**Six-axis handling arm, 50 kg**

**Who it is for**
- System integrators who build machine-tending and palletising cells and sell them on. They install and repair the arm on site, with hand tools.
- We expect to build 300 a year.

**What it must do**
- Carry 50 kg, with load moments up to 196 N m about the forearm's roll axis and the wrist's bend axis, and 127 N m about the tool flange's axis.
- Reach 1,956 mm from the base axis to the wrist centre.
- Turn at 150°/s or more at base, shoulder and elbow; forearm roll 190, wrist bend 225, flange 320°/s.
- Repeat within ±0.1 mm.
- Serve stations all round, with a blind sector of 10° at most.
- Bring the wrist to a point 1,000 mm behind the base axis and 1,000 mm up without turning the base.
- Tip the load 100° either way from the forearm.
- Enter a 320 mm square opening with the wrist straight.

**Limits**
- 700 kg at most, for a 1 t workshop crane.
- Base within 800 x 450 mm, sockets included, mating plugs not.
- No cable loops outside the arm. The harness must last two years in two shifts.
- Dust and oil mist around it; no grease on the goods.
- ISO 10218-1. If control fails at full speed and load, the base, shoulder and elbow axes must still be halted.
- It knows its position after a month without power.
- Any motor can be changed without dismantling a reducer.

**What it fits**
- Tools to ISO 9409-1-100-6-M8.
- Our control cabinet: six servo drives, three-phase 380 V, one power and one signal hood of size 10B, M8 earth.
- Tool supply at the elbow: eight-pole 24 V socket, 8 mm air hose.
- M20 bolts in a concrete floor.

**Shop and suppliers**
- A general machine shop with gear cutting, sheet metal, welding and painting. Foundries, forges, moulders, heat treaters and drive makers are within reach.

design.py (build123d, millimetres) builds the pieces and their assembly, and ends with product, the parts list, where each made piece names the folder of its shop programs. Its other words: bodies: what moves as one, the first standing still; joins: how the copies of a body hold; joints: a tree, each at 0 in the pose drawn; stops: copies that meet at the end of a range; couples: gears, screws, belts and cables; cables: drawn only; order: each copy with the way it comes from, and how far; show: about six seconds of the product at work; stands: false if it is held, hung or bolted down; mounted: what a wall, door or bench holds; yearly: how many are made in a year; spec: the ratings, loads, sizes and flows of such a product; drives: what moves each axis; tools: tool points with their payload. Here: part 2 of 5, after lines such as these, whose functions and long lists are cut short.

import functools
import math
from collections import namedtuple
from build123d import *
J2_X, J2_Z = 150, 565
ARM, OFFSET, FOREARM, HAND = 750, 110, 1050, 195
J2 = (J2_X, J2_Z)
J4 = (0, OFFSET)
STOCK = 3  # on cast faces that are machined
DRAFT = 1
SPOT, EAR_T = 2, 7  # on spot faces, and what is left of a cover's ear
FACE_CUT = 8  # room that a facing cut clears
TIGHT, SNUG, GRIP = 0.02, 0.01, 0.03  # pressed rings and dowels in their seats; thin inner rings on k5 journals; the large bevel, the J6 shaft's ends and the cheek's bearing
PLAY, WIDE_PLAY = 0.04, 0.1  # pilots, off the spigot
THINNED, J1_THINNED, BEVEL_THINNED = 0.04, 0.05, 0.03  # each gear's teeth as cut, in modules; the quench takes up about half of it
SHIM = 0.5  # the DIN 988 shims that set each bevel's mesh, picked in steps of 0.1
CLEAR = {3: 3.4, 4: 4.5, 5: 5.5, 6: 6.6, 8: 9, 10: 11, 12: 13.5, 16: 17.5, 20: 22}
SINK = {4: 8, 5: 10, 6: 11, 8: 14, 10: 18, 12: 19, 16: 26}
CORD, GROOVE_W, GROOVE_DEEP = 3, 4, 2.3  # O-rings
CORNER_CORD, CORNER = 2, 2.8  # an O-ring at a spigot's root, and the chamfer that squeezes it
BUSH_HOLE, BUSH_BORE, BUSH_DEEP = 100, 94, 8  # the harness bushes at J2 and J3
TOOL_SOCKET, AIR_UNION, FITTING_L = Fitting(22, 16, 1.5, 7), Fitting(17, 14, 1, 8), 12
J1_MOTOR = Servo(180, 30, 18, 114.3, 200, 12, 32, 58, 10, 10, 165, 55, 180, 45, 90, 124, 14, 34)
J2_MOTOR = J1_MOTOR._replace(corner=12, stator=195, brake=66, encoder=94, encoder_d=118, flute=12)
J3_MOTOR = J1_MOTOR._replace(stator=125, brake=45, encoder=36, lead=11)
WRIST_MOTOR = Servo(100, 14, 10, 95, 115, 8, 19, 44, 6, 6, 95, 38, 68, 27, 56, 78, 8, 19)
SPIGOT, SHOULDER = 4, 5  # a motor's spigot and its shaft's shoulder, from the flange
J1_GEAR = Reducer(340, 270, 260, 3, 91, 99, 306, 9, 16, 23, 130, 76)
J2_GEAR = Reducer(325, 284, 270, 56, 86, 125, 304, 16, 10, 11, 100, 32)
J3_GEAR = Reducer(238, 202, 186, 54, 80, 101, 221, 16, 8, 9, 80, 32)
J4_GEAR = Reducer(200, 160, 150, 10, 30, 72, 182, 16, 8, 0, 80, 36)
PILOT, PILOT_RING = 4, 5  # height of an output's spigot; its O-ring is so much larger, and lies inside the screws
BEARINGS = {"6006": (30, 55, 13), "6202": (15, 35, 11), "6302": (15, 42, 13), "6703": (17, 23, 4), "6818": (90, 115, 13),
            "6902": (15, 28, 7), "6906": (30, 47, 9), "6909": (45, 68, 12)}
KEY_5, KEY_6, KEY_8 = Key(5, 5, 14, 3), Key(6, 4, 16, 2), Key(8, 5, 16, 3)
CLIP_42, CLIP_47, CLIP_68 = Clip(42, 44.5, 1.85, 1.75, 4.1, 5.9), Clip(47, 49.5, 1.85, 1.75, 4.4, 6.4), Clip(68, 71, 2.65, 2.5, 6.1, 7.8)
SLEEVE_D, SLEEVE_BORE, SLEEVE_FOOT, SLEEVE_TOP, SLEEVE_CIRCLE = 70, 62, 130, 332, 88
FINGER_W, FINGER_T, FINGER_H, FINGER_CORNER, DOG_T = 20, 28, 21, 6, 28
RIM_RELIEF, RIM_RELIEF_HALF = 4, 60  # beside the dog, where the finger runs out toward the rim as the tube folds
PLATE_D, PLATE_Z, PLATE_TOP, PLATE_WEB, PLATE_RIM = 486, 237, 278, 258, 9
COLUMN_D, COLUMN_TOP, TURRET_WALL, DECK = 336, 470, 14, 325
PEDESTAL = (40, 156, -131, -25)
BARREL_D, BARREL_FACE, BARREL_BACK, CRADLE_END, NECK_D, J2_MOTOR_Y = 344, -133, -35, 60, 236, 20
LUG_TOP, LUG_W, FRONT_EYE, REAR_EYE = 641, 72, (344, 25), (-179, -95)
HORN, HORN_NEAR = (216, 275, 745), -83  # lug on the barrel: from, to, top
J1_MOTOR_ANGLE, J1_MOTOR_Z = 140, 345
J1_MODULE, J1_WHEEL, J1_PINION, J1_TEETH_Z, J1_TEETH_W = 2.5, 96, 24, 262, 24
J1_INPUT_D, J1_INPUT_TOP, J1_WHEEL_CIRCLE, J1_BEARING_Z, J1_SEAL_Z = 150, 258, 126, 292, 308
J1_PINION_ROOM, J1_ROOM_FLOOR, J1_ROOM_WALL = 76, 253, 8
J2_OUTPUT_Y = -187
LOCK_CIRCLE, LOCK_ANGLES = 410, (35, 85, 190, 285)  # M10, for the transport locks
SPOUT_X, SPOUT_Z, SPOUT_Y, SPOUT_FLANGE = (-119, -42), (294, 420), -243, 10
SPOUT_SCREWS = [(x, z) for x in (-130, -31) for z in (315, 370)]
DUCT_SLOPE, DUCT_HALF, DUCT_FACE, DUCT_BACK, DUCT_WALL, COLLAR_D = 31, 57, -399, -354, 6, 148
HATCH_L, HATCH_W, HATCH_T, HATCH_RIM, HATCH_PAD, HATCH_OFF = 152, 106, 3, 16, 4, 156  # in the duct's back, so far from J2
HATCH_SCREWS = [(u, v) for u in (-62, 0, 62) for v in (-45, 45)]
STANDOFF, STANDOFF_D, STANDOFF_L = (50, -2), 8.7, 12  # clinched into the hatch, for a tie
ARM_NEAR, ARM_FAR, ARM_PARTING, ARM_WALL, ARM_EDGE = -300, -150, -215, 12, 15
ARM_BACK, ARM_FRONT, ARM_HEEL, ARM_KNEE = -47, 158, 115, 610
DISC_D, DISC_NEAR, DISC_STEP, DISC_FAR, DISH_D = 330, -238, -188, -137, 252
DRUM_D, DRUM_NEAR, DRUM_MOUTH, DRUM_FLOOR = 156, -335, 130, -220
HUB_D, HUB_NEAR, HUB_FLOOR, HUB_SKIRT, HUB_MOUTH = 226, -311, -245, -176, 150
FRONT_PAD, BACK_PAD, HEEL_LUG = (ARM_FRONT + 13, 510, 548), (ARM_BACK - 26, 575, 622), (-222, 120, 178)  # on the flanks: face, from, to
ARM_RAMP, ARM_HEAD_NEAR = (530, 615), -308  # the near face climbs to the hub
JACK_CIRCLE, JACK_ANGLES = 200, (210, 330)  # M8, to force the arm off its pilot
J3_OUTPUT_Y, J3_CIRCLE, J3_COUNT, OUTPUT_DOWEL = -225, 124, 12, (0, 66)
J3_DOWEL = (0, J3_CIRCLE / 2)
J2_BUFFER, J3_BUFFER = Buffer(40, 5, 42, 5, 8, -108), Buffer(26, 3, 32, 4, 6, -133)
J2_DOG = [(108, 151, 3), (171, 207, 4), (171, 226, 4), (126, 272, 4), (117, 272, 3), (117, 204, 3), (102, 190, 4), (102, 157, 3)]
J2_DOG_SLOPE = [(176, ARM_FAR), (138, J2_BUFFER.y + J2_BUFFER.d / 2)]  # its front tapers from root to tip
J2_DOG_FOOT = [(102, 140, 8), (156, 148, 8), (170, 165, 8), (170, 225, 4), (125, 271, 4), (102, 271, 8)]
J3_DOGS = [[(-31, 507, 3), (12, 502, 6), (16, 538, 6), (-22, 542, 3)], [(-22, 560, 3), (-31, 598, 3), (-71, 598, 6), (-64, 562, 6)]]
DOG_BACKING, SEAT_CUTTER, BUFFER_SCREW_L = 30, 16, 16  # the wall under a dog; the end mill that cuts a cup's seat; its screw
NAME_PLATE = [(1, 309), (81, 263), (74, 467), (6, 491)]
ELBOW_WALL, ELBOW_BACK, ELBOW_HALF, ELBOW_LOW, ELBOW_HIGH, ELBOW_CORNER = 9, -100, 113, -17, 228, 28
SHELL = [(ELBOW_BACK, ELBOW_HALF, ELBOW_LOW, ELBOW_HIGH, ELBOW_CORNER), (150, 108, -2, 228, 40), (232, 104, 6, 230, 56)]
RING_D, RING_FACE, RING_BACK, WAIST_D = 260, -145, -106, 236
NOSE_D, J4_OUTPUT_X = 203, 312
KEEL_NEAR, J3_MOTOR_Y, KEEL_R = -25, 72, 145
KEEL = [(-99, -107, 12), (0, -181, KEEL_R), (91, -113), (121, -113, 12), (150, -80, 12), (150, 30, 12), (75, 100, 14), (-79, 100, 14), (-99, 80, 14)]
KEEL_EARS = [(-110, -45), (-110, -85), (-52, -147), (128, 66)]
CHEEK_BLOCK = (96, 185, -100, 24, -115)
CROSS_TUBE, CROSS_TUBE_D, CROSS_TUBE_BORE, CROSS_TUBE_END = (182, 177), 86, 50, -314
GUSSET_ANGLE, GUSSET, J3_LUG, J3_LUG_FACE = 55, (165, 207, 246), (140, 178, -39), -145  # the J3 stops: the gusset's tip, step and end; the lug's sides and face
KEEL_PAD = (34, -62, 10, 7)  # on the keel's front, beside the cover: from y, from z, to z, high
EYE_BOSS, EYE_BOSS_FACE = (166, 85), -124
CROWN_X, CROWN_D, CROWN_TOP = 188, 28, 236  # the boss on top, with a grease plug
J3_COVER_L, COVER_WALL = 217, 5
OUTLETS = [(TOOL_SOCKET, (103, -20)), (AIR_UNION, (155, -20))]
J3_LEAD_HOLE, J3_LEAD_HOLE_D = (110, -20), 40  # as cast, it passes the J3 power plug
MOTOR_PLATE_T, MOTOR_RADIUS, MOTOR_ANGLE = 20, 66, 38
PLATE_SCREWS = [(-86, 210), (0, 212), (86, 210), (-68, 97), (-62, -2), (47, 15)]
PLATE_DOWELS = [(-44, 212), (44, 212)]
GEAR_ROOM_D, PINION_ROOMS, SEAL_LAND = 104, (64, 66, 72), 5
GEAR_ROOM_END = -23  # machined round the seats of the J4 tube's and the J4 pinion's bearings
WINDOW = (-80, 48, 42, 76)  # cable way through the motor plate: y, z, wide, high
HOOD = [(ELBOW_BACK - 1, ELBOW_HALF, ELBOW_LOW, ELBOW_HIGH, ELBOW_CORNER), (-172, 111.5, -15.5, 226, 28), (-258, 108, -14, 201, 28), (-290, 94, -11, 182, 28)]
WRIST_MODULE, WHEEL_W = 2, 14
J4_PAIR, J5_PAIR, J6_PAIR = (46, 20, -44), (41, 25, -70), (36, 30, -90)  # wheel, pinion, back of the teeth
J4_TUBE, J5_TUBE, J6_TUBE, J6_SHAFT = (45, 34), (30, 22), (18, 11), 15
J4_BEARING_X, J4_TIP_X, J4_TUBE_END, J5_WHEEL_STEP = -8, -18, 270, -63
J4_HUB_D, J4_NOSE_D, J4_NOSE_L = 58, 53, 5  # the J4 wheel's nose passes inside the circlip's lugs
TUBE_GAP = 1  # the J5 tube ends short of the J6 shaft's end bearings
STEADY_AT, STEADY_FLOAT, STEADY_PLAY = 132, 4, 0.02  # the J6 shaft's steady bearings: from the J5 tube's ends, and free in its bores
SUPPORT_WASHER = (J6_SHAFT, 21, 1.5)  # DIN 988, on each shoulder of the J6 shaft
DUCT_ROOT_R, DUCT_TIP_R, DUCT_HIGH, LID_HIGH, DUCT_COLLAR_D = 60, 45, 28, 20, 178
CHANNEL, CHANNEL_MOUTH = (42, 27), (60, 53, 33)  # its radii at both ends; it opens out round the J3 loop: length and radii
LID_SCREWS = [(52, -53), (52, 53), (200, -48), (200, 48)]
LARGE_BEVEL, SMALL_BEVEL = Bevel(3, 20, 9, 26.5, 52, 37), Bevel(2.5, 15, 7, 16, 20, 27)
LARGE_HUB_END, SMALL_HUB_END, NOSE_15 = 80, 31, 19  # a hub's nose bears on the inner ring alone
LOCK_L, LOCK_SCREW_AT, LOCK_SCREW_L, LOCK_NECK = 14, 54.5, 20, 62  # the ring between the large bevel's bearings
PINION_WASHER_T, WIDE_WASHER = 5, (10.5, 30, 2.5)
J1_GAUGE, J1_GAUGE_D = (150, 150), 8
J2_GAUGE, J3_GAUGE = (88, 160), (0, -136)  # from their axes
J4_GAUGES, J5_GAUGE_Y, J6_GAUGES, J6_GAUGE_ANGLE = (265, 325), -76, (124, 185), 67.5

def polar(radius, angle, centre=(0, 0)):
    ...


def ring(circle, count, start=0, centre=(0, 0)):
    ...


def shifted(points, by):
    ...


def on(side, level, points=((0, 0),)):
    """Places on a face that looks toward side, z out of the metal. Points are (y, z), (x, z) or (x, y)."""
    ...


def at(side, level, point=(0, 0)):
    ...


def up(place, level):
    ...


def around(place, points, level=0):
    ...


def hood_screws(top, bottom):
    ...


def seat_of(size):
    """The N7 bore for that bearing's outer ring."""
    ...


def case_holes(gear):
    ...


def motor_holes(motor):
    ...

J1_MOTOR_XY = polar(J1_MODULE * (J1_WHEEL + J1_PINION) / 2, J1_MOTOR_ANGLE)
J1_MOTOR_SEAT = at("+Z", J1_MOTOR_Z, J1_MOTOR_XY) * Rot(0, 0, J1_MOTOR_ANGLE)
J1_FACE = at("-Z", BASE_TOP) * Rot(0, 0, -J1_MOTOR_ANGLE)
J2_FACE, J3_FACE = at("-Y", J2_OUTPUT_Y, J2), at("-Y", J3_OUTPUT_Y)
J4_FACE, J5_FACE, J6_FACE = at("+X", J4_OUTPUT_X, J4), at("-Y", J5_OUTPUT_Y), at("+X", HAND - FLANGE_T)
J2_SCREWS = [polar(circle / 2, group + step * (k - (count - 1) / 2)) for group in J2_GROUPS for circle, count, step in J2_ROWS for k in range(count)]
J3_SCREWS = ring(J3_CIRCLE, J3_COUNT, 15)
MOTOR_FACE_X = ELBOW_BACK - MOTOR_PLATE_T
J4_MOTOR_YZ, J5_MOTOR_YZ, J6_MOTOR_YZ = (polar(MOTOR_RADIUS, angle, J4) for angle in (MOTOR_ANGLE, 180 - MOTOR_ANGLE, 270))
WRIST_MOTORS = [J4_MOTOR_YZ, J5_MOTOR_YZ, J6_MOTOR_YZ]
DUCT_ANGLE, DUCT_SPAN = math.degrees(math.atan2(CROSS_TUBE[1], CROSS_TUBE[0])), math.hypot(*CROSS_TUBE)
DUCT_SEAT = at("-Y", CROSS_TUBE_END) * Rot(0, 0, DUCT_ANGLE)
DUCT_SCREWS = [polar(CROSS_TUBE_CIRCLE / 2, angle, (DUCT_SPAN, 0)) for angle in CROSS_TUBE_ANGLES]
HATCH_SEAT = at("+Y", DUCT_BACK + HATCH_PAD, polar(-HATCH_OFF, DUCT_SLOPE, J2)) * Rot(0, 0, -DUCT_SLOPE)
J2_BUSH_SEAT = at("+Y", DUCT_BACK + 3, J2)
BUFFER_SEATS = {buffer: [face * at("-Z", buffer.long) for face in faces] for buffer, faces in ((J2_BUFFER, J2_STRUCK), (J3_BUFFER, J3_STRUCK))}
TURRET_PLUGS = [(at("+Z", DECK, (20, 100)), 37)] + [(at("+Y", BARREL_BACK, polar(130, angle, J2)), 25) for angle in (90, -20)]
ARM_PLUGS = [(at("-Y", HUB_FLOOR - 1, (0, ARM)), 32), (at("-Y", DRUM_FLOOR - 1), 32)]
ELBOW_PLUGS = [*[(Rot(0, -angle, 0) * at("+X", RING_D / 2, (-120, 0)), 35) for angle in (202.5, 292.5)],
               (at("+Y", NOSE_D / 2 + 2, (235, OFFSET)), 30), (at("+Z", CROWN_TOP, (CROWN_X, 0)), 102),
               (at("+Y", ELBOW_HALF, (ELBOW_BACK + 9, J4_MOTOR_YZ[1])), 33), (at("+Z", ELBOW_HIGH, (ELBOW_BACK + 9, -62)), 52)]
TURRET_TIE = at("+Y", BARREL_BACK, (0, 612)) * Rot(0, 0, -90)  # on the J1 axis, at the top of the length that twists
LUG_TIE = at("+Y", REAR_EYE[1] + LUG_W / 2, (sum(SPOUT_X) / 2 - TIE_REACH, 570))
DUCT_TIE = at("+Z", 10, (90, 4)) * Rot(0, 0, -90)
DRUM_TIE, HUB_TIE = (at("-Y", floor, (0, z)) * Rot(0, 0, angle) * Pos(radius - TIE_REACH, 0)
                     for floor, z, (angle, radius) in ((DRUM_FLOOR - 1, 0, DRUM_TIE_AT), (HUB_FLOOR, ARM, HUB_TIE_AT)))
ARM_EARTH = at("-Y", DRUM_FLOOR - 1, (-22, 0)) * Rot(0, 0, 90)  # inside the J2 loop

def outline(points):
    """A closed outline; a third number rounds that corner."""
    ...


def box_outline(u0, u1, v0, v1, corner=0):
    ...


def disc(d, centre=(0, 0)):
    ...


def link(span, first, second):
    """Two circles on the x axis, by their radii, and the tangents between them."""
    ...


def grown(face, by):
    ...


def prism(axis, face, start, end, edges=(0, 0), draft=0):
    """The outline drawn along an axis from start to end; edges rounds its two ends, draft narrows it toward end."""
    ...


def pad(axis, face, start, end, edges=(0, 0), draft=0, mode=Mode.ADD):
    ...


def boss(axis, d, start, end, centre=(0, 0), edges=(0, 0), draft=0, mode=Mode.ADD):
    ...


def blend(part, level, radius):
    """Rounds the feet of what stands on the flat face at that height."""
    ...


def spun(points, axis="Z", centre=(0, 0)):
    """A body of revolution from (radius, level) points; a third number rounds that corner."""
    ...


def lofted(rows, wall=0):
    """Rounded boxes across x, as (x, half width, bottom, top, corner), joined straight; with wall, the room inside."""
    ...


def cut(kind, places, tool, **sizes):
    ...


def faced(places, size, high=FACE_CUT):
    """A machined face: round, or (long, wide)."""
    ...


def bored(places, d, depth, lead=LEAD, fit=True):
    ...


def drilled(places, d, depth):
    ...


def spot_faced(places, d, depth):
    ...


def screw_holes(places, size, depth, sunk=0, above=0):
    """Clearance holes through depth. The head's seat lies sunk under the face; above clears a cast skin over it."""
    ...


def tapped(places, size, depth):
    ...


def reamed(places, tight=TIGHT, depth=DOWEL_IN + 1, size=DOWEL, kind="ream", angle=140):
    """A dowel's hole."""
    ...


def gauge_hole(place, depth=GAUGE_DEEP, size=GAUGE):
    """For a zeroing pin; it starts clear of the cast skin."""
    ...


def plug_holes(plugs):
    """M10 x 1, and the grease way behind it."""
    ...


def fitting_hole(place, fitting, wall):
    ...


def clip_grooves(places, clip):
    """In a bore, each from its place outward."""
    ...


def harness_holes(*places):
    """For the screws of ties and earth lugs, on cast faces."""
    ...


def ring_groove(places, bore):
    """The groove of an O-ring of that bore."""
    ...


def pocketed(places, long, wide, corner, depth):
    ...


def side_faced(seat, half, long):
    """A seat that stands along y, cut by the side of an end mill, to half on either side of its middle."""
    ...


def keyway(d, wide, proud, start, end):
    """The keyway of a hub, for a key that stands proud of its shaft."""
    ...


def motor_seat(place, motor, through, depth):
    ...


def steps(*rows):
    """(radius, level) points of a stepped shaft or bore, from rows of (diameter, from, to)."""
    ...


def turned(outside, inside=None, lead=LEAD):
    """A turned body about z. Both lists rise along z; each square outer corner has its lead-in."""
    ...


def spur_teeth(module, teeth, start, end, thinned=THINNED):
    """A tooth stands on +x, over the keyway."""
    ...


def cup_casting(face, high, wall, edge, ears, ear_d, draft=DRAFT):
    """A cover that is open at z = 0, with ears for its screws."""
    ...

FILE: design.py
# ================================================================ turret
def column_outline(inset):
    x0, x1, y0, y1 = PEDESTAL
    with BuildSketch() as sketch:
        Circle(COLUMN_D / 2 - inset)
        add(box_outline(-COLUMN_D, COLUMN_D, -COLUMN_D, y0 + inset), mode=Mode.SUBTRACT)
        add(box_outline(x0, x1 - inset, y0 + inset, y1 - inset))
        fillet(sketch.vertices().sort_by_distance((x1, y0, 0))[0], 4)
        fillet(sketch.vertices().group_by(Axis.Y)[0].sort_by(Axis.X)[0], 90 - inset)
    return sketch.face()


@functools.cache
def turret_casting():
    rim, seat = PLATE_D / 2 - PLATE_RIM, J1_GEAR.flange / 2 + 4
    motor_top, motor_half = J1_MOTOR_Z + STOCK, J1_MOTOR.frame / 2
    at_motor = Pos(*J1_MOTOR_XY) * Rot(0, 0, J1_MOTOR_ANGLE)
    with BuildPart() as part:
        # foot: a plate with a groove underneath, in which the finger of the J1 stop runs up to the dog
        add(spun([(0, PLATE_Z - STOCK), (seat, PLATE_Z - STOCK), (seat + 2, PLATE_WEB, 5), (rim - 1, PLATE_WEB, 3), (rim, PLATE_Z + 1), (PLATE_D / 2, PLATE_Z + 1, 2),
                  (PLATE_D / 2, PLATE_TOP, 3), (0, PLATE_TOP)]))
        relief = disc(2 * (rim + RIM_RELIEF)) & box_outline(rim - 20, PLATE_D, -RIM_RELIEF_HALF, RIM_RELIEF_HALF)
        pad("Z", relief.face(), PLATE_Z - STOCK, PLATE_WEB, mode=Mode.SUBTRACT)
        pad("Z", box_outline(seat - 4, rim + RIM_RELIEF + 2, -DOG_T / 2, DOG_T / 2), PLATE_Z + 2, PLATE_WEB + 4)  # the dog
        add(Rot(0, 0, -41) * prism("Z", box_outline(rim + 2, PLATE_D / 2 + 5, -12, 12, 3), PLATE_Z + 3, PLATE_TOP - 2))  # pad on the rim
        pad("Z", box_outline(-316, -rim - 2, -10, 10, 4), PLATE_WEB - 1, PLATE_TOP - 7)  # tongue at the back
        # column, with the well for the harness and the pad of the J1 motor
        pad("Z", column_outline(0), PLATE_TOP - 2, COLUMN_TOP, (0, 4))
        blend(part, PLATE_TOP, 8)
        pad("Y", box_outline(*SPOUT_X, *SPOUT_Z, 8), SPOUT_Y - STOCK, -100)
        pad("Y", box_outline(SPOUT_X[0] - 22, SPOUT_X[1] + 22, SPOUT_Z[0] + 6, SPOUT_Z[1] - 34, 8), SPOUT_Y - STOCK, SPOUT_Y + 20, (0, 3))
        pad("Z", column_outline(TURRET_WALL), DECK, COLUMN_TOP + 1, (5, 0), mode=Mode.SUBTRACT)
        pad("Y", box_outline(SPOUT_X[0] + 9, SPOUT_X[1] - 9, DECK + 3, SPOUT_Z[1] - 10, 8), SPOUT_Y - 5, -80, mode=Mode.SUBTRACT)
        pad("Z", at_motor * box_outline(-motor_half - 8, motor_half + 40, -motor_half - 20, motor_half + 20, 20), J1_MOTOR_Z - 6, COLUMN_TOP + 1, mode=Mode.SUBTRACT)
        pad("Z", at_motor * box_outline(-motor_half, motor_half, -motor_half, motor_half, 22), J1_MOTOR_Z - 30, motor_top, (4, 0))
        boss("Z", 112, PLATE_TOP - 2, J1_MOTOR_Z - 20, J1_MOTOR_XY)
        # the walls and the floor round the J1 gears
        wheel = gear_d(J1_MODULE, J1_WHEEL) + 12
        boss("Z", wheel + 2 * J1_ROOM_WALL + 4, PLATE_TOP - 2, J1_BEARING_Z + J1_ROOM_WALL, edges=(0, 6))
        boss("Z", J1_PINION_ROOM + 2 * J1_ROOM_WALL, J1_ROOM_FLOOR - J1_ROOM_WALL - 4, PLATE_WEB + 2, J1_MOTOR_XY, (4, 0))
        # shoulder barrel, the cradle behind it and the neck of the J2 motor
        boss("Y", BARREL_D, BARREL_FACE - STOCK, BARREL_BACK, J2, (0, 8))
        cradle = spun([(BARREL_D / 2 - 13, BARREL_BACK - 14), (BARREL_D / 2 - 1, BARREL_BACK - 14), (BARREL_D / 2 + 3, CRADLE_END, 6), (BARREL_D / 2 - 13, CRADLE_END, 4)], "Y", J2)
        add(cradle.cut(prism("Y", box_outline(-100, 400, LUG_TOP - 2, 800), -100, 100), prism("Y", box_outline(-100, 70, 300, 800), -100, 100)))
        pad("Y", outline([(158, 300), (172, 300), (172, 345, 50), (258, 434), (158, 398)]), BARREL_BACK - 10, CRADLE_END - 8, (0, 0))
        boss("Y", NECK_D + 50, J2_MOTOR_Y - 5, 200, J2, mode=Mode.SUBTRACT)
        add(spun([(0, BARREL_BACK - 2), (NECK_D / 2 + 4, BARREL_BACK - 2), (NECK_D / 2, J2_MOTOR_Y + STOCK, 2), (0, J2_MOTOR_Y + STOCK)], "Y", J2))
        pad("Y", outline([(HORN[0], 690), (HORN[1], 660), (HORN[1], HORN[2], 4), (HORN[0], HORN[2] - 6, 4)]), HORN_NEAR, BARREL_BACK - 4, (3, 3))
        # lugs of the lifting eyes
        x, y = FRONT_EYE
        pad("Y", outline([(J2_X + 150, LUG_TOP + STOCK), (J2_X + 162, J2_Z + 12), (x + LUG_W / 2, J2_Z + 22, 6), (x + LUG_W / 2, LUG_TOP + STOCK)]), y - LUG_W / 2, y + LUG_W / 2 - 3)
        x, y = REAR_EYE
        lug = prism("Z", Pos(x, y) * link(-x + 10, LUG_W / 2, LUG_W / 2), J2_Z - 80, LUG_TOP + STOCK)
        add(lug.cut(prism("Y", outline([(x - 50, J2_Z + 18), (x - 50, J2_Z - 90), (60, J2_Z - 90), (60, J2_Z - 40), (x + 20, J2_Z - 10, 60)]), -200, 0)))
        # cored rooms of the gears and reducers
        add(spun([(0, PLATE_Z - 5), (wheel / 2, PLATE_Z - 5), (wheel / 2, J1_BEARING_Z, 4), (34, J1_BEARING_Z), (34, DECK + 5), (0, DECK + 5)]), mode=Mode.SUBTRACT)
        boss("Z", J1_PINION_ROOM, J1_ROOM_FLOOR, motor_top + 1, J1_MOTOR_XY, (4, 0), mode=Mode.SUBTRACT)
        flange, body, seat_y = J2_GEAR.flange / 2 - 2, J2_GEAR.body / 2 - STOCK, J2_OUTPUT_Y + J2_GEAR.back - STOCK
        floor = J2_OUTPUT_Y + J2_GEAR.length + 6
        add(spun([(0, BARREL_FACE - 5), (flange, BARREL_FACE - 5), (flange, seat_y), (body, seat_y), (body, floor, 4), (84, floor, 8), (78, -8, 8), (45, -8), (45, 30), (0, 30)], "Y", J2), mode=Mode.SUBTRACT)
    return part.solid()


def make_turret():
    with BuildPart() as part:
        add(turret_casting())
        under, (_, bearing, wide) = at("-Z", PLATE_Z), BEARINGS["6818"]
        faced(under, J1_GEAR.flange + 12)
        bored(under, J1_GEAR.body, J1_GEAR.length - J1_GEAR.back + 1)
        ring_groove(under, J1_GEAR.body + 6)
        tapped(around(J1_FACE, case_holes(J1_GEAR), -J1_GEAR.back), 16, 28)
        bored(at("-Z", J1_BEARING_Z - 1), bearing + 16, 2, 0, False)
        bored(at("-Z", J1_BEARING_Z + 1), bearing, wide - 1, 1)  # H7, so that the turret is lowered onto the ring without force
        bored(at("-Z", J1_BEARING_Z + wide), bearing - 10, J1_SEAL_Z - J1_BEARING_Z - wide, 0, False)
        bored(at("-Z", J1_SEAL_Z), 90, 10)
        bored(at("-Z", J1_SEAL_Z + 10), SLEEVE_D + 6, 9, 0, False)
        faced(J1_MOTOR_SEAT, (J1_MOTOR.frame + 6, J1_MOTOR.frame + 6))
        motor_seat(J1_MOTOR_SEAT, J1_MOTOR, 80, 14)
        tapped(on("-Z", PLATE_WEB, [polar(LOCK_CIRCLE / 2, angle) for angle in LOCK_ANGLES]), 10, PLATE_TOP - PLATE_WEB + 3)
        plug_holes(TURRET_PLUGS)
        harness_holes(TURRET_TIE, LUG_TIE)
        gauge_hole(at("+Z", PLATE_TOP, J1_GAUGE), PLATE_TOP - PLATE_WEB + 2, J1_GAUGE_D)
        gauge_hole(at("-Y", HORN_NEAR, shifted([J2_GAUGE], J2)[0]), BARREL_BACK - HORN_NEAR)
        faced(at("+Z", LUG_TOP, (FRONT_EYE[0], FRONT_EYE[1])), (LUG_W + 28, LUG_W + 12))
        faced(at("+Z", LUG_TOP, (REAR_EYE[0] + 70, REAR_EYE[1])), (LUG_W + 150, LUG_W + 12), 2 * FACE_CUT)
        tapped(on("+Z", LUG_TOP, [FRONT_EYE, REAR_EYE]), 20, 35)
        mouth, seat = at("-Y", BARREL_FACE, J2), J2_FACE * Pos(0, 0, -J2_GEAR.back)
        faced(mouth, BARREL_D + 6)
        bored(mouth, J2_GEAR.flange + 2, J2_OUTPUT_Y + J2_GEAR.back - BARREL_FACE, fit=False)
        bored(seat, J2_GEAR.body, J2_GEAR.length - J2_GEAR.back + 1, CORNER)
        tapped(around(seat, case_holes(J2_GEAR)), J2_GEAR.bolt, 24)
        faced(at("-Y", SPOUT_Y, (sum(SPOUT_X) / 2, sum(SPOUT_Z) / 2)), (140, 140))
        tapped(on("-Y", SPOUT_Y, SPOUT_SCREWS), 8, 12)
        faced(at("+Y", J2_MOTOR_Y, J2), NECK_D + 8)
        motor_seat(at("+Y", J2_MOTOR_Y, J2), J2_MOTOR, 96, 30)
    return part.solid()


def gear_d(module, teeth):
    return module * (teeth + 2)


def make_centre_gear():
    top, (journal, _, wide) = J1_TEETH_Z + J1_TEETH_W, BEARINGS["6818"]
    with BuildPart() as part:
        turned(steps((journal - PLAY, J1_INPUT_TOP - 5, J1_INPUT_TOP), (J1_INPUT_D, J1_INPUT_TOP, J1_TEETH_Z), (gear_d(J1_MODULE, J1_WHEEL), J1_TEETH_Z, top),
                     (journal + 7, top, J1_BEARING_Z), (journal + TIGHT, J1_BEARING_Z, J1_BEARING_Z + wide)), steps((J1_GEAR.bore, J1_INPUT_TOP - 5, J1_BEARING_Z + wide)))
        screw_holes(on("+Z", top, ring(J1_WHEEL_CIRCLE, 6)), 8, top - J1_INPUT_TOP, 9)
        spur_teeth(J1_MODULE, J1_WHEEL, J1_TEETH_Z, top, J1_THINNED)
    return part.solid()


def make_j1_pinion():
    """From the motor's flange"""
    start, end, neck = J1_MOTOR_Z - J1_TEETH_Z - J1_TEETH_W - 2, J1_MOTOR_Z - J1_TEETH_Z + 2, J1_MOTOR.reach + 1
    with BuildPart() as part:
        turned(steps((50, SHOULDER, start), (gear_d(J1_MODULE, J1_PINION), start, end)), steps((J1_MOTOR.shaft, SHOULDER, neck), (40, neck, end)))
        keyway(J1_MOTOR.shaft, J1_MOTOR.key, 3, SHOULDER, neck)
        spur_teeth(J1_MODULE, J1_PINION, start, end, J1_THINNED)
    return part.solid()


def make_pinion_washer():
    """On the J1 motor's shaft, and on both ends of the stop's rod"""
    with BuildPart() as part:
        with BuildSketch():
            Circle(19.5)
            Circle(CLEAR[10] / 2, mode=Mode.SUBTRACT)
        extrude(amount=PINION_WASHER_T)
    return part.solid()


def shoulder_duct_outline():
    slope, rise = math.tan(math.radians(DUCT_SLOPE)), DUCT_HALF / math.cos(math.radians(DUCT_SLOPE))
    (back, front), low = SPOUT_X, SPOUT_Z[0]
    lower, tip, upper = (polar(DUCT_HALF, DUCT_SLOPE + turn, J2) for turn in (-90, 0, 90))
    knee, crook = (back, J2_Z + (back - J2_X) * slope + rise), (front, J2_Z + (front - J2_X) * slope - rise)
    with BuildSketch() as sketch:
        with BuildLine():
            Polyline(upper, knee, (back, low), (front, low), crook, lower)
            ThreePointArc(lower, tip, upper)
        make_face()
        for corner, radius in ((knee, 36), (crook, 6), ((back, low), 12), ((front, low), 12)):
            fillet(sketch.vertices().sort_by_distance((*corner, 0))[0], radius)
    return sketch.face()


def hatch_outline(inset=0):
    return box_outline(inset - HATCH_L / 2, HATCH_L / 2 - inset, inset - HATCH_W / 2, HATCH_W / 2 - inset, 6)


@functools.cache
def shoulder_duct_room():
    with BuildPart() as part:
        pad("Y", grown(shoulder_duct_outline(), -DUCT_WALL), DUCT_FACE + DUCT_WALL, DUCT_BACK - DUCT_WALL + 1, (3, 0))
        pad("Y", box_outline(SPOUT_X[0] + 7, SPOUT_X[1] - 7, SPOUT_Z[0] + 7, SPOUT_Z[1] - 7, 6), DUCT_BACK - 12, SPOUT_Y + STOCK)
        boss("Y", BUSH_HOLE - 2 * STOCK, DUCT_BACK - 12, DRUM_NEAR - 3, J2)
        add(HATCH_SEAT * prism("Z", hatch_outline(HATCH_RIM), -HATCH_PAD - 12, STOCK + 1))
        boss("Y", COLLAR_D - 2 * DUCT_WALL, DUCT_BACK + 3, DRUM_NEAR - 3, J2, (3, 0))
    return part.solid()


def shoulder_duct_casting():
    with BuildPart() as part:
        pad("Y", shoulder_duct_outline(), DUCT_FACE, DUCT_BACK, (8, 2))
        pad("Y", box_outline(SPOUT_X[0] + 1, SPOUT_X[1] - 1, SPOUT_Z[0] + 1, SPOUT_Z[1], 11), DUCT_BACK - 8, SPOUT_Y + STOCK)
        pad("Y", box_outline(SPOUT_X[0] - 22, SPOUT_X[1] + 22, SPOUT_Z[0] + 6, SPOUT_Z[1] - 34, 8), SPOUT_Y - SPOUT_FLANGE - SPOT, SPOUT_Y + STOCK, (3, 0))
        pad("Y", box_outline(SPOUT_X[1] - 20, SPOUT_X[1] + 7, SPOUT_Z[0] + 2, SPOUT_Z[0] + 10, 3), DUCT_FACE + 9, -305)  # drip ledge
        boss("Y", COLLAR_D, DUCT_BACK - 3, DRUM_NEAR - 3, J2, (6, 0))
        add(HATCH_SEAT * prism("Z", hatch_outline(), -HATCH_PAD - 2, STOCK))
        add(shoulder_duct_room(), mode=Mode.SUBTRACT)
    return part.solid()


def make_shoulder_duct():
    with BuildPart() as part:
        add(shoulder_duct_casting())
        faced(at("+Y", SPOUT_Y, (sum(SPOUT_X) / 2, sum(SPOUT_Z) / 2)), (140, 140))
        screw_holes(on("+Y", SPOUT_Y, SPOUT_SCREWS), 8, SPOUT_FLANGE + SPOT)
        spot_faced(on("-Y", SPOUT_Y - SPOUT_FLANGE - SPOT, SPOUT_SCREWS), SINK[8], SPOT)
        faced(HATCH_SEAT, (HATCH_L + 8, HATCH_W + 16), STOCK + 1)
        tapped(around(HATCH_SEAT, HATCH_SCREWS), 5, HATCH_PAD + DUCT_WALL + 1)
        bored(J2_BUSH_SEAT, BUSH_HOLE, BUSH_DEEP + 0.5, fit=False)
    return part.solid()


def make_duct_hatch():
    """Closes the window through which the harness is led round the duct's bends, and carries the first tie of the J2 loop"""
    with BuildPart() as part:
        with BuildSketch():
            add(hatch_outline())
            with Locations(*HATCH_SCREWS):
                Circle(CLEAR[5] / 2, mode=Mode.SUBTRACT)
        extrude(amount=HATCH_T)
        drilled(at("+Z", HATCH_T, STANDOFF), STANDOFF_D, HATCH_T + 0.5)
    return part.solid()


# ================================================================ lower arm
def arm_outline():
    tangent = polar(HUB_D / 2 - 4, 16, (0, ARM))
    return outline([(ARM_BACK, 0), (-ARM_BACK, 0), (-ARM_BACK, ARM_HEEL, 4), (ARM_FRONT, ARM_HEEL, 24), (ARM_FRONT, ARM_KNEE, 60), tangent, (ARM_BACK, ARM)])


def both_ways(face, near, far, edges=(0, 0)):
    """A pad with draft to both sides of the arm's parting."""
    pad("Y", face, ARM_PARTING, near, (0, edges[0]), DRAFT)
    pad("Y", face, ARM_PARTING, far, (0, edges[1]), DRAFT)


def arm_near_half():
    """Its face steps out to the hub by a ramp."""
    (foot, top), beyond = ARM_RAMP, ARM_HEAD_NEAR - 1
    step = outline([(beyond, -1), (ARM_NEAR, -1), (ARM_NEAR, foot, 200), (ARM_HEAD_NEAR, top, 200), (ARM_HEAD_NEAR, ARM + 60), (beyond, ARM + 60)])
    half = prism("Y", arm_outline(), ARM_PARTING, beyond + 0.5, draft=DRAFT).cut(prism("X", step, ARM_BACK - 1, ARM_FRONT + 1)).solid()
    near = [face for face in half.faces() if face.normal_at().Y < -0.9]
    return half.fillet(ARM_EDGE, [edge for face in near for edge in face.edges() if sum(edge in other.edges() for other in near) == 1])

@functools.cache
def arm_body():
    disc_r, hub_r, dish_r = DISC_D / 2, HUB_D / 2, DISH_D / 2
    with BuildPart() as part:
        # the disc on the J2 output, with the dish for its screws and the drum blended into it
        add(spun([(0, DRUM_NEAR), (DRUM_D / 2 - 1.1, DRUM_NEAR, 7), (DRUM_D / 2 + 1, ARM_PARTING, 4), (dish_r - 1, ARM_PARTING), (dish_r, DISC_NEAR, 3),
                  (disc_r - 7, DISC_NEAR, 9), (disc_r - 6, ARM_PARTING), (disc_r - 6.5, DISC_STEP), (0, DISC_STEP)], "Y"))
        add(spun([(0, ARM_PARTING), (disc_r, ARM_PARTING), (disc_r - 1.5, DISC_FAR, 3), (0, DISC_FAR)], "Y"))
        pad("Y", box_outline(-23, 23, -disc_r - 1, 10 - disc_r, 1), ARM_PARTING, ARM_PARTING + 17, draft=DRAFT)  # the gate's pad
        add(arm_near_half())
        pad("Y", arm_outline(), ARM_PARTING, ARM_FAR, (0, ARM_EDGE), DRAFT)
        both_ways(disc(HUB_D + 2, (0, ARM)), HUB_NEAR, HUB_SKIRT, (6, 2))
        # pads and lugs on the flanks
        both_ways(box_outline(ARM_FRONT - 20, *FRONT_PAD, 6), -256, -170, (4, 4))
        both_ways(box_outline(BACK_PAD[0], ARM_BACK + 20, *BACK_PAD[1:], 8), -284, -190, (4, 4))
        both_ways(outline([(ARM_FRONT - 20, 150), (ARM_FRONT + 13, 150, 4), (ARM_FRONT + 13, 255, 8), (ARM_FRONT - 20, 290)]), -228, ARM_FAR - 4, (3, 3))
        near, low, high = HEEL_LUG
        both_ways(outline([(ARM_FRONT - 30, low), (ARM_FRONT + 18, low, 5), (ARM_FRONT + 39, 160, 5), (ARM_FRONT + 20, high, 5), (ARM_FRONT - 30, high)]), near, ARM_FAR - 8, (3, 3))
        # the dogs of the stops
        pad("Y", outline(J2_DOG_FOOT), ARM_PARTING, DISC_FAR, (0, 2), DRAFT)
        root, tip = J2_DOG_SLOPE
        dog = prism("Y", grown(outline(J2_DOG), 1), ARM_PARTING, tip[1], draft=DRAFT)
        add(dog.cut(prism("Z", outline([root, (root[0], tip[1] + 1), (tip[0], tip[1] + 1), tip]), 0, ARM)))
        for dog in J3_DOGS:
            pad("Y", grown(outline(dog), 1), ARM_PARTING, J3_BUFFER.y + J3_BUFFER.d / 2, draft=DRAFT)
        # recesses for both reducers
        skirt, seat = J2_GEAR.body / 2 + 3, J2_OUTPUT_Y + STOCK
        add(spun([(0, seat), (skirt, seat), (skirt + 1.5, DISC_FAR + 1), (0, DISC_FAR + 1)], "Y"), mode=Mode.SUBTRACT)
        skirt, seat, clear = J3_GEAR.body / 2 + 2, ARM_PARTING + 0.5, J3_GEAR.flange / 2 + 5
        add(spun([(0, seat), (skirt, seat), (skirt + 1.5, HUB_SKIRT - 0.5), (clear, HUB_SKIRT - 0.5, 3), (clear + 1, ARM_FAR + 1), (0, ARM_FAR + 1)], "Y", (0, ARM)), mode=Mode.SUBTRACT)
    return part.solid()


@functools.cache
def arm_core():
    """The harness runs from the drum through the neck and up to the hub"""
    near, low = ARM_NEAR + ARM_WALL, ARM_PARTING - ARM_WALL
    with BuildPart() as part:
        pad("Y", grown(arm_outline(), -ARM_WALL - 1), near, ARM_FAR - ARM_WALL, (5, 5))
        boss("Y", DISC_D - 4, low, ARM_FAR, mode=Mode.SUBTRACT)
        add(spun([(0, HUB_FLOOR), (HUB_D / 2 + 4, HUB_FLOOR, 10), (HUB_D / 2 + 4, HUB_SKIRT - 22), (HUB_D / 2 + 24, HUB_SKIRT - 8), (HUB_D / 2 + 24, ARM_FAR), (0, ARM_FAR)], "Y", (0, ARM)), mode=Mode.SUBTRACT)
        for dog in (J2_DOG_FOOT, *J3_DOGS):
            pad("Y", grown(outline(dog), 9), ARM_FAR - DOG_BACKING, ARM_FAR, (8, 0), mode=Mode.SUBTRACT)
        add(spun([(0, DRUM_NEAR), (DRUM_MOUTH / 2, DRUM_NEAR), (DRUM_D / 2 - ARM_WALL, DRUM_NEAR + 20), (DRUM_D / 2 - ARM_WALL, DRUM_FLOOR - 1, 6), (0, DRUM_FLOOR - 1)], "Y"))
        add(spun([(0, HUB_NEAR), (HUB_MOUTH / 2, HUB_NEAR), (HUB_MOUTH / 2, ARM_HEAD_NEAR + ARM_WALL - 1, 4), (HUB_D / 2 - ARM_WALL - 2, ARM_HEAD_NEAR + ARM_WALL - 1, 5), (HUB_D / 2 - ARM_WALL - 2, HUB_FLOOR - 1, 5), (0, HUB_FLOOR - 1)], "Y", (0, ARM)))
    return part.solid()


def arm_casting():
    with BuildPart() as part:
        add(arm_body())
        add(arm_core(), mode=Mode.SUBTRACT)
    return part.solid()


def make_lower_arm():
    with BuildPart() as part:
        add(arm_casting())
        for seat, gear, dowel in ((at("+Y", J2_OUTPUT_Y), J2_GEAR, OUTPUT_DOWEL), (at("+Y", J3_OUTPUT_Y, (0, ARM)), J3_GEAR, J3_DOWEL)):
            faced(seat, gear.body + 2, 12)
            bored(seat, gear.pilot, PILOT + 1)
            ring_groove(seat, gear.pilot + PILOT_RING)
            reamed(seat * Pos(dowel[0], -dowel[1]))
        for buffer, seats in BUFFER_SEATS.items():
            for seat in seats:
                side_faced(seat, buffer.d / 2 + 1, buffer.d + 2)
            tapped(seats, buffer.screw, BUFFER_SCREW_L - 2)
        screw_holes(on("-Y", ARM_PARTING, J2_SCREWS), 12, J2_OUTPUT_Y - ARM_PARTING, 2, 1)
        screw_holes(on("-Y", HUB_FLOOR, shifted(J3_SCREWS, (0, ARM))), 12, J3_OUTPUT_Y - HUB_FLOOR, 8, 2)
        tapped(on("-Y", ARM_PARTING - 1, [polar(JACK_CIRCLE / 2, angle) for angle in JACK_ANGLES]), 8, J2_OUTPUT_Y - ARM_PARTING + 4)
        for point in (J2_GAUGE, (J3_GAUGE[0], ARM + J3_GAUGE[1])):
            gauge_hole(at("+Y", ARM_FAR, point), ARM_WALL + 2)
        plug_holes(ARM_PLUGS)
        harness_holes(DRUM_TIE, HUB_TIE, ARM_EARTH)
    return part.solid()


def make_buffer(buffer):
    """It folds up in an overrun, and is then changed"""
    with BuildPart() as part:
        turned(steps((buffer.d, 0, buffer.long)), steps((0, 0, buffer.floor), (buffer.d - 2 * buffer.wall, buffer.floor, buffer.long)))
        screw_holes(on("-Z", 0), buffer.screw, buffer.floor)
    return part.solid()


def make_stop_buffer():
    return make_buffer(J2_BUFFER)


def make_j3_buffer():
    return make_buffer(J3_BUFFER)


def make_name_plate():
    with BuildPart() as part:
        pad("Z", outline([(*corner, 3) for corner in NAME_PLATE]), 0, 1)
    return part.solid()


# ================================================================ elbow
def gear_room(wall):
    """The grease rooms of the wrist gears, the J4 tube and the J3 input; with wall, the metal round them"""
    start, floor = ELBOW_BACK - STOCK, GEAR_ROOM_END - STOCK
    with BuildPart() as part:
        boss("X", GEAR_ROOM_D + 2 * wall, start, floor + wall, J4)
        for centre, d, end in zip(WRIST_MOTORS, PINION_ROOMS, (floor, -40, -60)):
            boss("X", d + 2 * wall, start, end + wall, centre)
        boss("X", 40 + 3 * wall, floor - 2, 3 + wall, J4_MOTOR_YZ)
        boss("X", 58 + 2 * wall, -30, SHELL[-1][0] + 8, J4)
        if wall:
            boss("X", 92, -30, 14, J4, (0, 6))
        boss("Y", 60 + 2 * wall, RING_BACK - 20, J3_MOTOR_Y + STOCK)
    return part.solids()


@functools.cache
def elbow_casting():
    keel, (f0, f1, g0, g1, block_y), wall = outline(KEEL), CHEEK_BLOCK, ELBOW_WALL
    (tip, step, end), lug = GUSSET, J3_LUG[2]
    nose_start, nose_end = SHELL[-1][0], J4_OUTPUT_X - J4_GEAR.back + STOCK
    notch = lambda by: prism("Y", box_outline(-200, 170 + by, -200, 104 + by, 10 + by), J3_MOTOR_Y - 5 - by, 200)
    with BuildPart() as room:
        add(lofted([(ELBOW_BACK + 18, *SHELL[0][1:]), SHELL[1], (nose_start - 12, *SHELL[2][1:])], wall + 1))
        pad("Y", grown(keel, -wall), KEEL_NEAR + wall, J3_MOTOR_Y - 20)
        boss("Y", WAIST_D - 2 * wall, RING_BACK - 1, KEEL_NEAR + 12)
        pad("Y", box_outline(f0 - 20, f1 - wall, g0 + 22, g1, 6), block_y + wall + 2, KEEL_NEAR - wall)
        pad("Y", box_outline(J3_LUG[0] - 14, f1, lug - 16, g1 + 10, 8), block_y, block_y + 24, mode=Mode.SUBTRACT)  # backs the J3 lug
        pad("X", box_outline(-200, 200, -200, 300), -200, ELBOW_BACK + 18, mode=Mode.SUBTRACT)
        add(notch(wall + 8), mode=Mode.SUBTRACT)
        boss("Y", RING_D, RING_FACE, RING_BACK + 1, mode=Mode.SUBTRACT)
        add(gear_room(wall), mode=Mode.SUBTRACT)
        boss("X", 30, ELBOW_BACK, ELBOW_BACK + 28, (42, 60), mode=Mode.SUBTRACT)
        for y, z in PLATE_SCREWS + PLATE_DOWELS:
            boss("X", 22, ELBOW_BACK, ELBOW_BACK + 28, (y, z), mode=Mode.SUBTRACT)
        for centre in motor_holes(J3_MOTOR):
            boss("Y", 28, J3_MOTOR_Y - 32, J3_MOTOR_Y, centre, mode=Mode.SUBTRACT)
        boss("Z", CROWN_D - 4, OFFSET, CROWN_TOP, (CROWN_X, 0), mode=Mode.SUBTRACT)
        boss("Y", CROSS_TUBE_BORE, CROSS_TUBE_END - 5, -80, CROSS_TUBE)
        boss("Y", J3_LEAD_HOLE_D, 20, J3_MOTOR_Y + 5, J3_LEAD_HOLE)
        y, z, wide, high = WINDOW
        pad("X", box_outline(y - wide / 2, y + wide / 2, z - high / 2, z + high / 2, 10), ELBOW_BACK - 5, ELBOW_BACK + 30)
    with BuildPart() as part:
        shell = lofted([(ELBOW_BACK - STOCK, *SHELL[0][1:]), *SHELL[1:]])
        add(shell.fillet(10, shell.faces().sort_by(Axis.X)[-1].edges()))
        add(notch(0), mode=Mode.SUBTRACT)
        add(spun([(0, nose_start - 20), (NOSE_D / 2 - 3, nose_start - 20), (NOSE_D / 2 + 2, nose_start + 4), (NOSE_D / 2, nose_start + 16), (NOSE_D / 2, nose_end), (0, nose_end)], "X", J4))
        boss("Y", RING_D, RING_FACE - STOCK, RING_BACK, edges=(0, 5))
        boss("Y", WAIST_D, RING_BACK - 2, KEEL_NEAR + 4)
        pad("X", box_outline(-ELBOW_HALF - 1, ELBOW_HALF + 1, ELBOW_LOW - 2, ELBOW_HIGH), -200, ELBOW_BACK - STOCK, mode=Mode.SUBTRACT)
        pad("Y", keel, KEEL_NEAR, J3_MOTOR_Y + STOCK, (6, 0))
        for ear in KEEL_EARS:
            boss("Y", 26, J3_MOTOR_Y - 20, J3_MOTOR_Y + STOCK, ear)
        pad("Y", outline([(f0, g0 + 10), (f1 - 14, g0, 10), (f1, g1 - 90, 14), (f1, g1), (f0, g1)]), block_y, KEEL_NEAR + 2, (9, 0))
        # the cross tube of the harness, its gusset, the two J3 stop lugs and a boss for the transport stay
        add(spun([(0, CROSS_TUBE_END - STOCK), (CROSS_TUBE_D / 2, CROSS_TUBE_END - STOCK), (CROSS_TUBE_D / 2, -122, 30), (CROSS_TUBE_D / 2 + 5, -100), (CROSS_TUBE_D / 2, -70), (0, -70)], "Y", CROSS_TUBE))
        pad("Y", outline([(*polar(tip, GUSSET_ANGLE - 5), 3), polar(step + 16, 34), CROSS_TUBE, polar(step + 4, GUSSET_ANGLE - 1)]), block_y, -95)
        pad("Y", outline([(*polar(step, GUSSET_ANGLE), 3), (*polar(step + 6, 40), 3), CROSS_TUBE, (*polar(end, GUSSET_ANGLE), 3)]), J3_LUG_FACE, -95)
        pad("X", outline([(-100, lug), (-100, lug + 60), (block_y, lug + 60), (J3_LUG_FACE, lug + 24, 6), (J3_LUG_FACE, lug)]), *J3_LUG[:2])
        pad("X", box_outline(KEEL_PAD[0], J3_MOTOR_Y + STOCK, *KEEL_PAD[1:3], 4), KEEL[4][0] - 4, KEEL[4][0] + KEEL_PAD[3], (0, 2))
        boss("Y", 42, EYE_BOSS_FACE, -95, EYE_BOSS, (3, 0))
        boss("Z", CROWN_D, ELBOW_HIGH - 4, CROWN_TOP, (CROWN_X, 0), (0, 3))
        boss("Y", 16, RING_FACE + 4, RING_BACK - 6, J3_GAUGE)
        add(room.part, mode=Mode.SUBTRACT)
        boss("Y", 30, -110, -92, EYE_BOSS)
        add(gear_room(0), mode=Mode.SUBTRACT)
        boss("Y", J3_GEAR.body - 2 * STOCK, RING_FACE - 5, J3_OUTPUT_Y + J3_GEAR.length + 3, mode=Mode.SUBTRACT)
        boss("X", J4_GEAR.body - 2 * STOCK, J4_OUTPUT_X - J4_GEAR.length - 4, nose_end + 1, J4, mode=Mode.SUBTRACT)
    return part.solid()


def make_elbow_housing():
    with BuildPart() as part:
        add(elbow_casting())
        for face, gear, size in ((J3_FACE, J3_GEAR, RING_D), (J4_FACE, J4_GEAR, NOSE_D)):
            seat = face * Pos(0, 0, -gear.back)
            faced(seat, size + 6)
            bored(seat, gear.body, gear.length - gear.back + 1, CORNER)
            tapped(around(seat, case_holes(gear)), gear.bolt, 21)
        faced(at("-Y", CROSS_TUBE_END, CROSS_TUBE), CROSS_TUBE_D + 8)
        tapped(around(DUCT_SEAT, DUCT_SCREWS), 6, 15)
        tapped(at("-Y", EYE_BOSS_FACE - 1, EYE_BOSS), 12, 20)
        faced(at("+Y", J3_MOTOR_Y, (18, -34)), (296, 272))
        motor_seat(at("+Y", J3_MOTOR_Y), J3_MOTOR, 66, 10)
        tapped(on("+Y", J3_MOTOR_Y, KEEL_EARS), 6, 13)
        faced(at("-X", ELBOW_BACK, (0, (ELBOW_LOW + ELBOW_HIGH) / 2 + 3)), (2 * ELBOW_HALF + 8, ELBOW_HIGH - ELBOW_LOW + 12), 60)
        # each of these bearings lies between a shoulder and a circlip; the J4 tube's slides into an H7 bore
        for centre, size, seat, level, clip in ((J4, "6909", CLIP_68.seat, J4_BEARING_X, CLIP_68), (J4_MOTOR_YZ, "6906", seat_of("6906"), J4_TIP_X, CLIP_47)):
            bored(at("-X", GEAR_ROOM_END - STOCK - 1, centre), clip.seat + 12, STOCK + 1, 0, False)
            bored(at("-X", GEAR_ROOM_END, centre), seat, level + BEARINGS[size][2] - GEAR_ROOM_END, 0.8)
            clip_grooves(at("-X", level, centre), clip)
        tapped(on("-X", ELBOW_BACK, PLATE_SCREWS), 8, 18)
        reamed(on("-X", ELBOW_BACK, PLATE_DOWELS))
        plug_holes(ELBOW_PLUGS)
        gauge_hole(at("-Y", RING_FACE + 4, J3_GAUGE), RING_BACK - RING_FACE - 8)
        gauge_hole(at("-Y", -NOSE_D / 2, (J4_GAUGES[0], OFFSET)))
    return part.solid()


def motor_plate_outline(play=0):
    inset = COVER_WALL - 0.5 - play
    return inset - ELBOW_HALF, ELBOW_HALF - inset, ELBOW_LOW + inset, ELBOW_HIGH - inset, ELBOW_CORNER - inset


def gear_room_outline(by):
    """So far outside the mouth of the wrist gears' room, with its notches rounded."""
    with BuildSketch() as sketch:
        for centre, d in zip([J4, *WRIST_MOTORS], [GEAR_ROOM_D, *PINION_ROOMS]):
            add(disc(d + 2 * (SEAL_LAND + 8), centre))
    return grown(sketch.face(), by - SEAL_LAND - 8)


def make_motor_plate():
    """Carries the three wrist motors and closes their gear room"""
    y, z, wide, high = WINDOW
    y0, y1, z0, z1, corner = motor_plate_outline()
    with BuildPart() as part:
        pad("X", box_outline(y0, y1, z0, z1, corner), MOTOR_FACE_X, ELBOW_BACK)
        for centre, through in zip(WRIST_MOTORS, (50, 60, 68)):
            seat = at("-X", MOTOR_FACE_X, centre)
            bored(seat, WRIST_MOTOR.spigot, SPIGOT + 0.1)
            bored(seat, through, MOTOR_PLATE_T + 0.5, 0, False)
            ring_groove(seat * Pos(0, 0, -SPIGOT - 0.1), WRIST_MOTOR.seal)
            tapped(around(seat, motor_holes(WRIST_MOTOR)), WRIST_MOTOR.bolt, 12)
        pocketed(at("-X", MOTOR_FACE_X, (y, z)), wide, high, 10.5, MOTOR_PLATE_T + 0.5)
        screw_holes(on("-X", MOTOR_FACE_X, PLATE_SCREWS), 8, MOTOR_PLATE_T, 9)
        groove = gear_room_outline(SEAL_LAND + GROOVE_W / 2) - gear_room_outline(SEAL_LAND - GROOVE_W / 2)
        cut("track", at("+X", ELBOW_BACK), prism("Z", groove.face(), 0, -GROOVE_DEEP), path=gear_room_outline(SEAL_LAND).outer_wire(), wide=GROOVE_W, depth=GROOVE_DEEP)
        spot_faced(at("+X", ELBOW_BACK, J4), SINK[8], 2)  # clears the screw in the end of the J6 shaft
        reamed(on("+X", ELBOW_BACK, PLATE_DOWELS), 0)
        tapped(hood_screws(z1, z0), 5, 10)
    return part.solid()


def rear_cover_casting():
    mouth = (HOOD[0][0] + STOCK, *HOOD[0][1:])
    with BuildPart() as part:
        hood = lofted([mouth, *HOOD[1:]])
        add(hood.fillet(8, hood.faces().sort_by(Axis.X)[0].edges()))
        room = lofted([mouth, *HOOD[1:-1], (HOOD[-1][0] + COVER_WALL, HOOD[-1][1] + 1.5, HOOD[-1][2], HOOD[-1][3] + 2, HOOD[-1][4])], COVER_WALL + 1)
        add(room.fillet(3, room.faces().sort_by(Axis.X)[0].edges()), mode=Mode.SUBTRACT)
    return part.solid()


def make_rear_cover():
    y0, y1, z0, z1, corner = motor_plate_outline(0.1)
    mouth = at("+X", HOOD[0][0], (0, (z0 + z1) / 2))
    with BuildPart() as part:
        add(rear_cover_casting())
        faced(mouth, (y1 - y0 + 30, z1 - z0 + 30))
        pocketed(mouth, y1 - y0, z1 - z0, corner, MOTOR_PLATE_T)
        screw_holes(hood_screws(ELBOW_HIGH, ELBOW_LOW), 5, 7, 0.5, 1)
    return part.solid()


def outlet_places():
    return [at("+X", KEEL[4][0] - 2, (-z, y - J3_MOTOR_Y)) for _, (y, z) in OUTLETS]


def j3_cover_casting():
    """Its walls are parallel, and so keep 4 clear of the motor all the way in."""
    flipped = lambda points: [(p[0], -p[1], *p[2:]) for p in points]
    with BuildPart() as part:
        add(cup_casting(outline(flipped(KEEL)[::-1]), J3_COVER_L, COVER_WALL, 7, flipped(KEEL_EARS), 26, draft=0))
        for place in outlet_places():  # pads for the fittings' threads
            add(place * prism("Z", disc(30), -1, 2 - FITTING_L, (0, 2)))
    return part.solid()


def make_j3_motor_cover():
    with BuildPart() as part:
        add(j3_cover_casting())
        faced(at("-Z", 0, (18, 30)), (300, 290))
        ears = [(f, -g) for f, g in KEEL_EARS]
        screw_holes(on("-Z", 0, ears), 6, EAR_T + SPOT)
        spot_faced(on("+Z", EAR_T + SPOT + 0.5, ears), 16, SPOT + 0.5)
        for place, (fitting, _) in zip(outlet_places(), OUTLETS):
            spot_faced([up(place, 3)], fitting.head + 3, 3)
            fitting_hole(place, fitting, FITTING_L - 2)
    return part.solid()


def channel_outline():
    with BuildSketch() as sketch:
        add([link(DUCT_SPAN, *CHANNEL), link(*CHANNEL_MOUTH)])
    return sketch.face()


def elbow_duct_casting():
    with BuildPart() as part:
        pad("Z", link(DUCT_SPAN, DUCT_ROOT_R + 0.6, DUCT_TIP_R + 0.6), -STOCK, DUCT_HIGH + STOCK, draft=DRAFT)
        boss("Z", DUCT_COLLAR_D, -STOCK, 12, edges=(0, 3), draft=DRAFT)
        for centre in LID_SCREWS:
            boss("Z", 25, -STOCK, DUCT_HIGH + STOCK, centre, draft=DRAFT)
        pad("Z", channel_outline(), DUCT_HIGH + STOCK, 6, (0, 3), 2 * DRAFT, Mode.SUBTRACT)
        boss("Z", BUSH_HOLE - 2 * STOCK, 7, -STOCK, draft=2 * DRAFT, mode=Mode.SUBTRACT)
        boss("Z", 18, 5, DUCT_TIE.position.Z, tuple(DUCT_TIE.position)[:2], draft=2 * DRAFT)
    return part.solid()


def make_elbow_duct():
    with BuildPart() as part:
        add(elbow_duct_casting())
        faced(at("-Z", 0, (DUCT_SPAN / 2 - 20, 0)), (DUCT_SPAN + 160, DUCT_COLLAR_D + 16))
        bored(at("-Z", 0), BUSH_HOLE, BUSH_DEEP + 0.5, fit=False)
        bored(at("-Z", 0, (DUCT_SPAN, 0)), CROSS_TUBE_BORE - 2, 10, 1, False)
        faced(at("+Z", DUCT_HIGH, (DUCT_SPAN / 2, 0)), (DUCT_SPAN + 150, 150))
        screw_holes(on("+Z", DUCT_HIGH, DUCT_SCREWS), 6, DUCT_HIGH, 10)
        tapped(on("+Z", DUCT_HIGH, LID_SCREWS), 6, 15)
        tapped(at("-Z", 0, tuple(DUCT_TIE.position)[:2]), 6, DUCT_TIE.position.Z + 3)
    return part.solid()


def duct_lid_casting():
    with BuildPart() as part:
        pad("Z", link(DUCT_SPAN, DUCT_ROOT_R, DUCT_TIP_R), -STOCK, LID_HIGH, (0, 7), DRAFT)
        for centre in LID_SCREWS:
            boss("Z", 24, -STOCK, 6 + SPOT, centre, draft=2 * DRAFT)
        pad("Z", channel_outline(), -STOCK, LID_HIGH - 5, (0, 3), 2 * DRAFT, Mode.SUBTRACT)
    return part.solid()


def make_duct_lid():
    with BuildPart() as part:
        add(duct_lid_casting())
        faced(at("-Z", 0, (DUCT_SPAN / 2, 0)), (DUCT_SPAN + 150, 150))
        spot_faced(on("+Z", LID_HIGH + 1, LID_SCREWS), 20, LID_HIGH - 5)
        screw_holes(on("+Z", 6, LID_SCREWS), 6, 6)
    return part.solid()


# ================================================================ wrist drive at the elbow
def wrist_pinion(pair, journal=()):
    """From the motor's flange."""
    start = pair[2] - 1 - MOTOR_FACE_X
    end = start + WHEEL_W + 2
    rows = [(32, SHOULDER, start), (gear_d(WRIST_MODULE, pair[1]), start, end)] + [(d, end, tip) for d, tip in journal]
    with BuildPart() as part:
        turned(steps(*rows), steps((WRIST_MOTOR.shaft, SHOULDER, rows[-1][2])))
        keyway(WRIST_MOTOR.shaft, WRIST_MOTOR.key, 2.5, SHOULDER, rows[-1][2])
        spur_teeth(WRIST_MODULE, pair[1], start, end)
    return part.solid()


J4_PINION_END = J4_TIP_X + BEARINGS["6906"][2] - MOTOR_FACE_X


def make_j4_pinion():
    """Its teeth lie far from the motor, so its tip runs in a bearing of the housing."""
    return wrist_pinion(J4_PAIR, [(BEARINGS["6906"][0], J4_PINION_END)])


def make_j5_pinion():
    return wrist_pinion(J5_PAIR)


def make_j6_pinion():
    return wrist_pinion(J6_PAIR)


def make_j4_wheel():
    teeth, _, start = J4_PAIR
    wide, nose = BEARINGS["6906"][2], J4_BEARING_X - J4_NOSE_L
    with BuildPart() as part:
        turned(steps((gear_d(WRIST_MODULE, teeth), start, start + WHEEL_W), (J4_HUB_D, start + WHEEL_W, nose), (J4_NOSE_D, nose, J4_BEARING_X)),
               steps((seat_of("6906"), start, start + wide), (J4_TUBE[0] - TIGHT, start + wide, J4_BEARING_X)))
        keyway(J4_TUBE[0], KEY_8.wide, KEY_8.high - KEY_8.sunk, start, J4_BEARING_X)
        spur_teeth(WRIST_MODULE, teeth, start, start + WHEEL_W)
    return part.solid()


J5_WHEEL_BACK = J5_WHEEL_STEP - BEARINGS["6202"][2]


def make_j5_wheel():
    """Slides onto its key, so that the forearm can be drawn off with its shafts. Its bearing, clamped on the J6 shaft, keeps it there;
    the gap before it lets the forearm grow."""
    teeth, _, start = J5_PAIR
    back, front = J5_WHEEL_BACK, J4_PAIR[2] - TUBE_GAP
    with BuildPart() as part:
        turned(steps((48, back, start), (gear_d(WRIST_MODULE, teeth), start, start + WHEEL_W), (46, start + WHEEL_W, front)),
               steps((seat_of("6202"), back, J5_WHEEL_STEP), (J5_TUBE[0], J5_WHEEL_STEP, front)))
        keyway(J5_TUBE[0], KEY_6.wide, KEY_6.high - KEY_6.sunk, J5_WHEEL_STEP, front)
        spur_teeth(WRIST_MODULE, teeth, start, start + WHEEL_W)
    return part.solid()


def make_j6_wheel():
    """The end screw clamps it, through the bearing's inner ring, against the shaft's shoulder."""
    teeth, _, start = J6_PAIR
    with BuildPart() as part:
        turned(steps((gear_d(WRIST_MODULE, teeth), start, start + WHEEL_W), (NOSE_15, start + WHEEL_W, J5_WHEEL_BACK)), steps((J6_SHAFT, start, J5_WHEEL_BACK)), 0.3)
        keyway(J6_SHAFT, KEY_5.wide, KEY_5.high - KEY_5.sunk, start, J5_WHEEL_BACK)
        spur_teeth(WRIST_MODULE, teeth, start, start + WHEEL_W)
    return part.solid()


J4_TUBE_START = J4_PAIR[2] + BEARINGS["6906"][2] + 1
J4_INPUT_X = J4_OUTPUT_X - J4_GEAR.length
J4_KEYS = (J4_TUBE_START + 13, J4_TUBE_END - 15)
LARGE_FLOOR = SMALL_HUB_END + BEARINGS["6202"][2]  # from the apex, as are the next two
REAR_6909 = LARGE_BEVEL.back + BEARINGS["6909"][2] + LOCK_L
HEAD_SHOULDER = REAR_6909 + BEARINGS["6909"][2] + SHIM
J5_TUBE_START, J5_TUBE_END = J5_WHEEL_STEP + TUBE_GAP, FOREARM - LARGE_FLOOR - TUBE_GAP
J6_STUB, SMALL_KEY = SMALL_BEVEL.front + 0.5, SMALL_HUB_END - SHIM - KEY_5.long / 2 - 0.1
J5_KEYS = (J5_TUBE_START + 8.5, J5_TUBE_END - 15)
J6_TUBE_ENDS = (J5_TUBE_START + STEADY_AT, J5_TUBE_END - STEADY_AT)
J6_SHOULDER = STEADY_AT + TUBE_GAP - SUPPORT_WASHER[2]  # from the J6 tube's end, as are the next two
J6_KEY, J6_TIP = (STEADY_AT + TUBE_GAP + LARGE_FLOOR - level for level in (SMALL_KEY, J6_STUB))
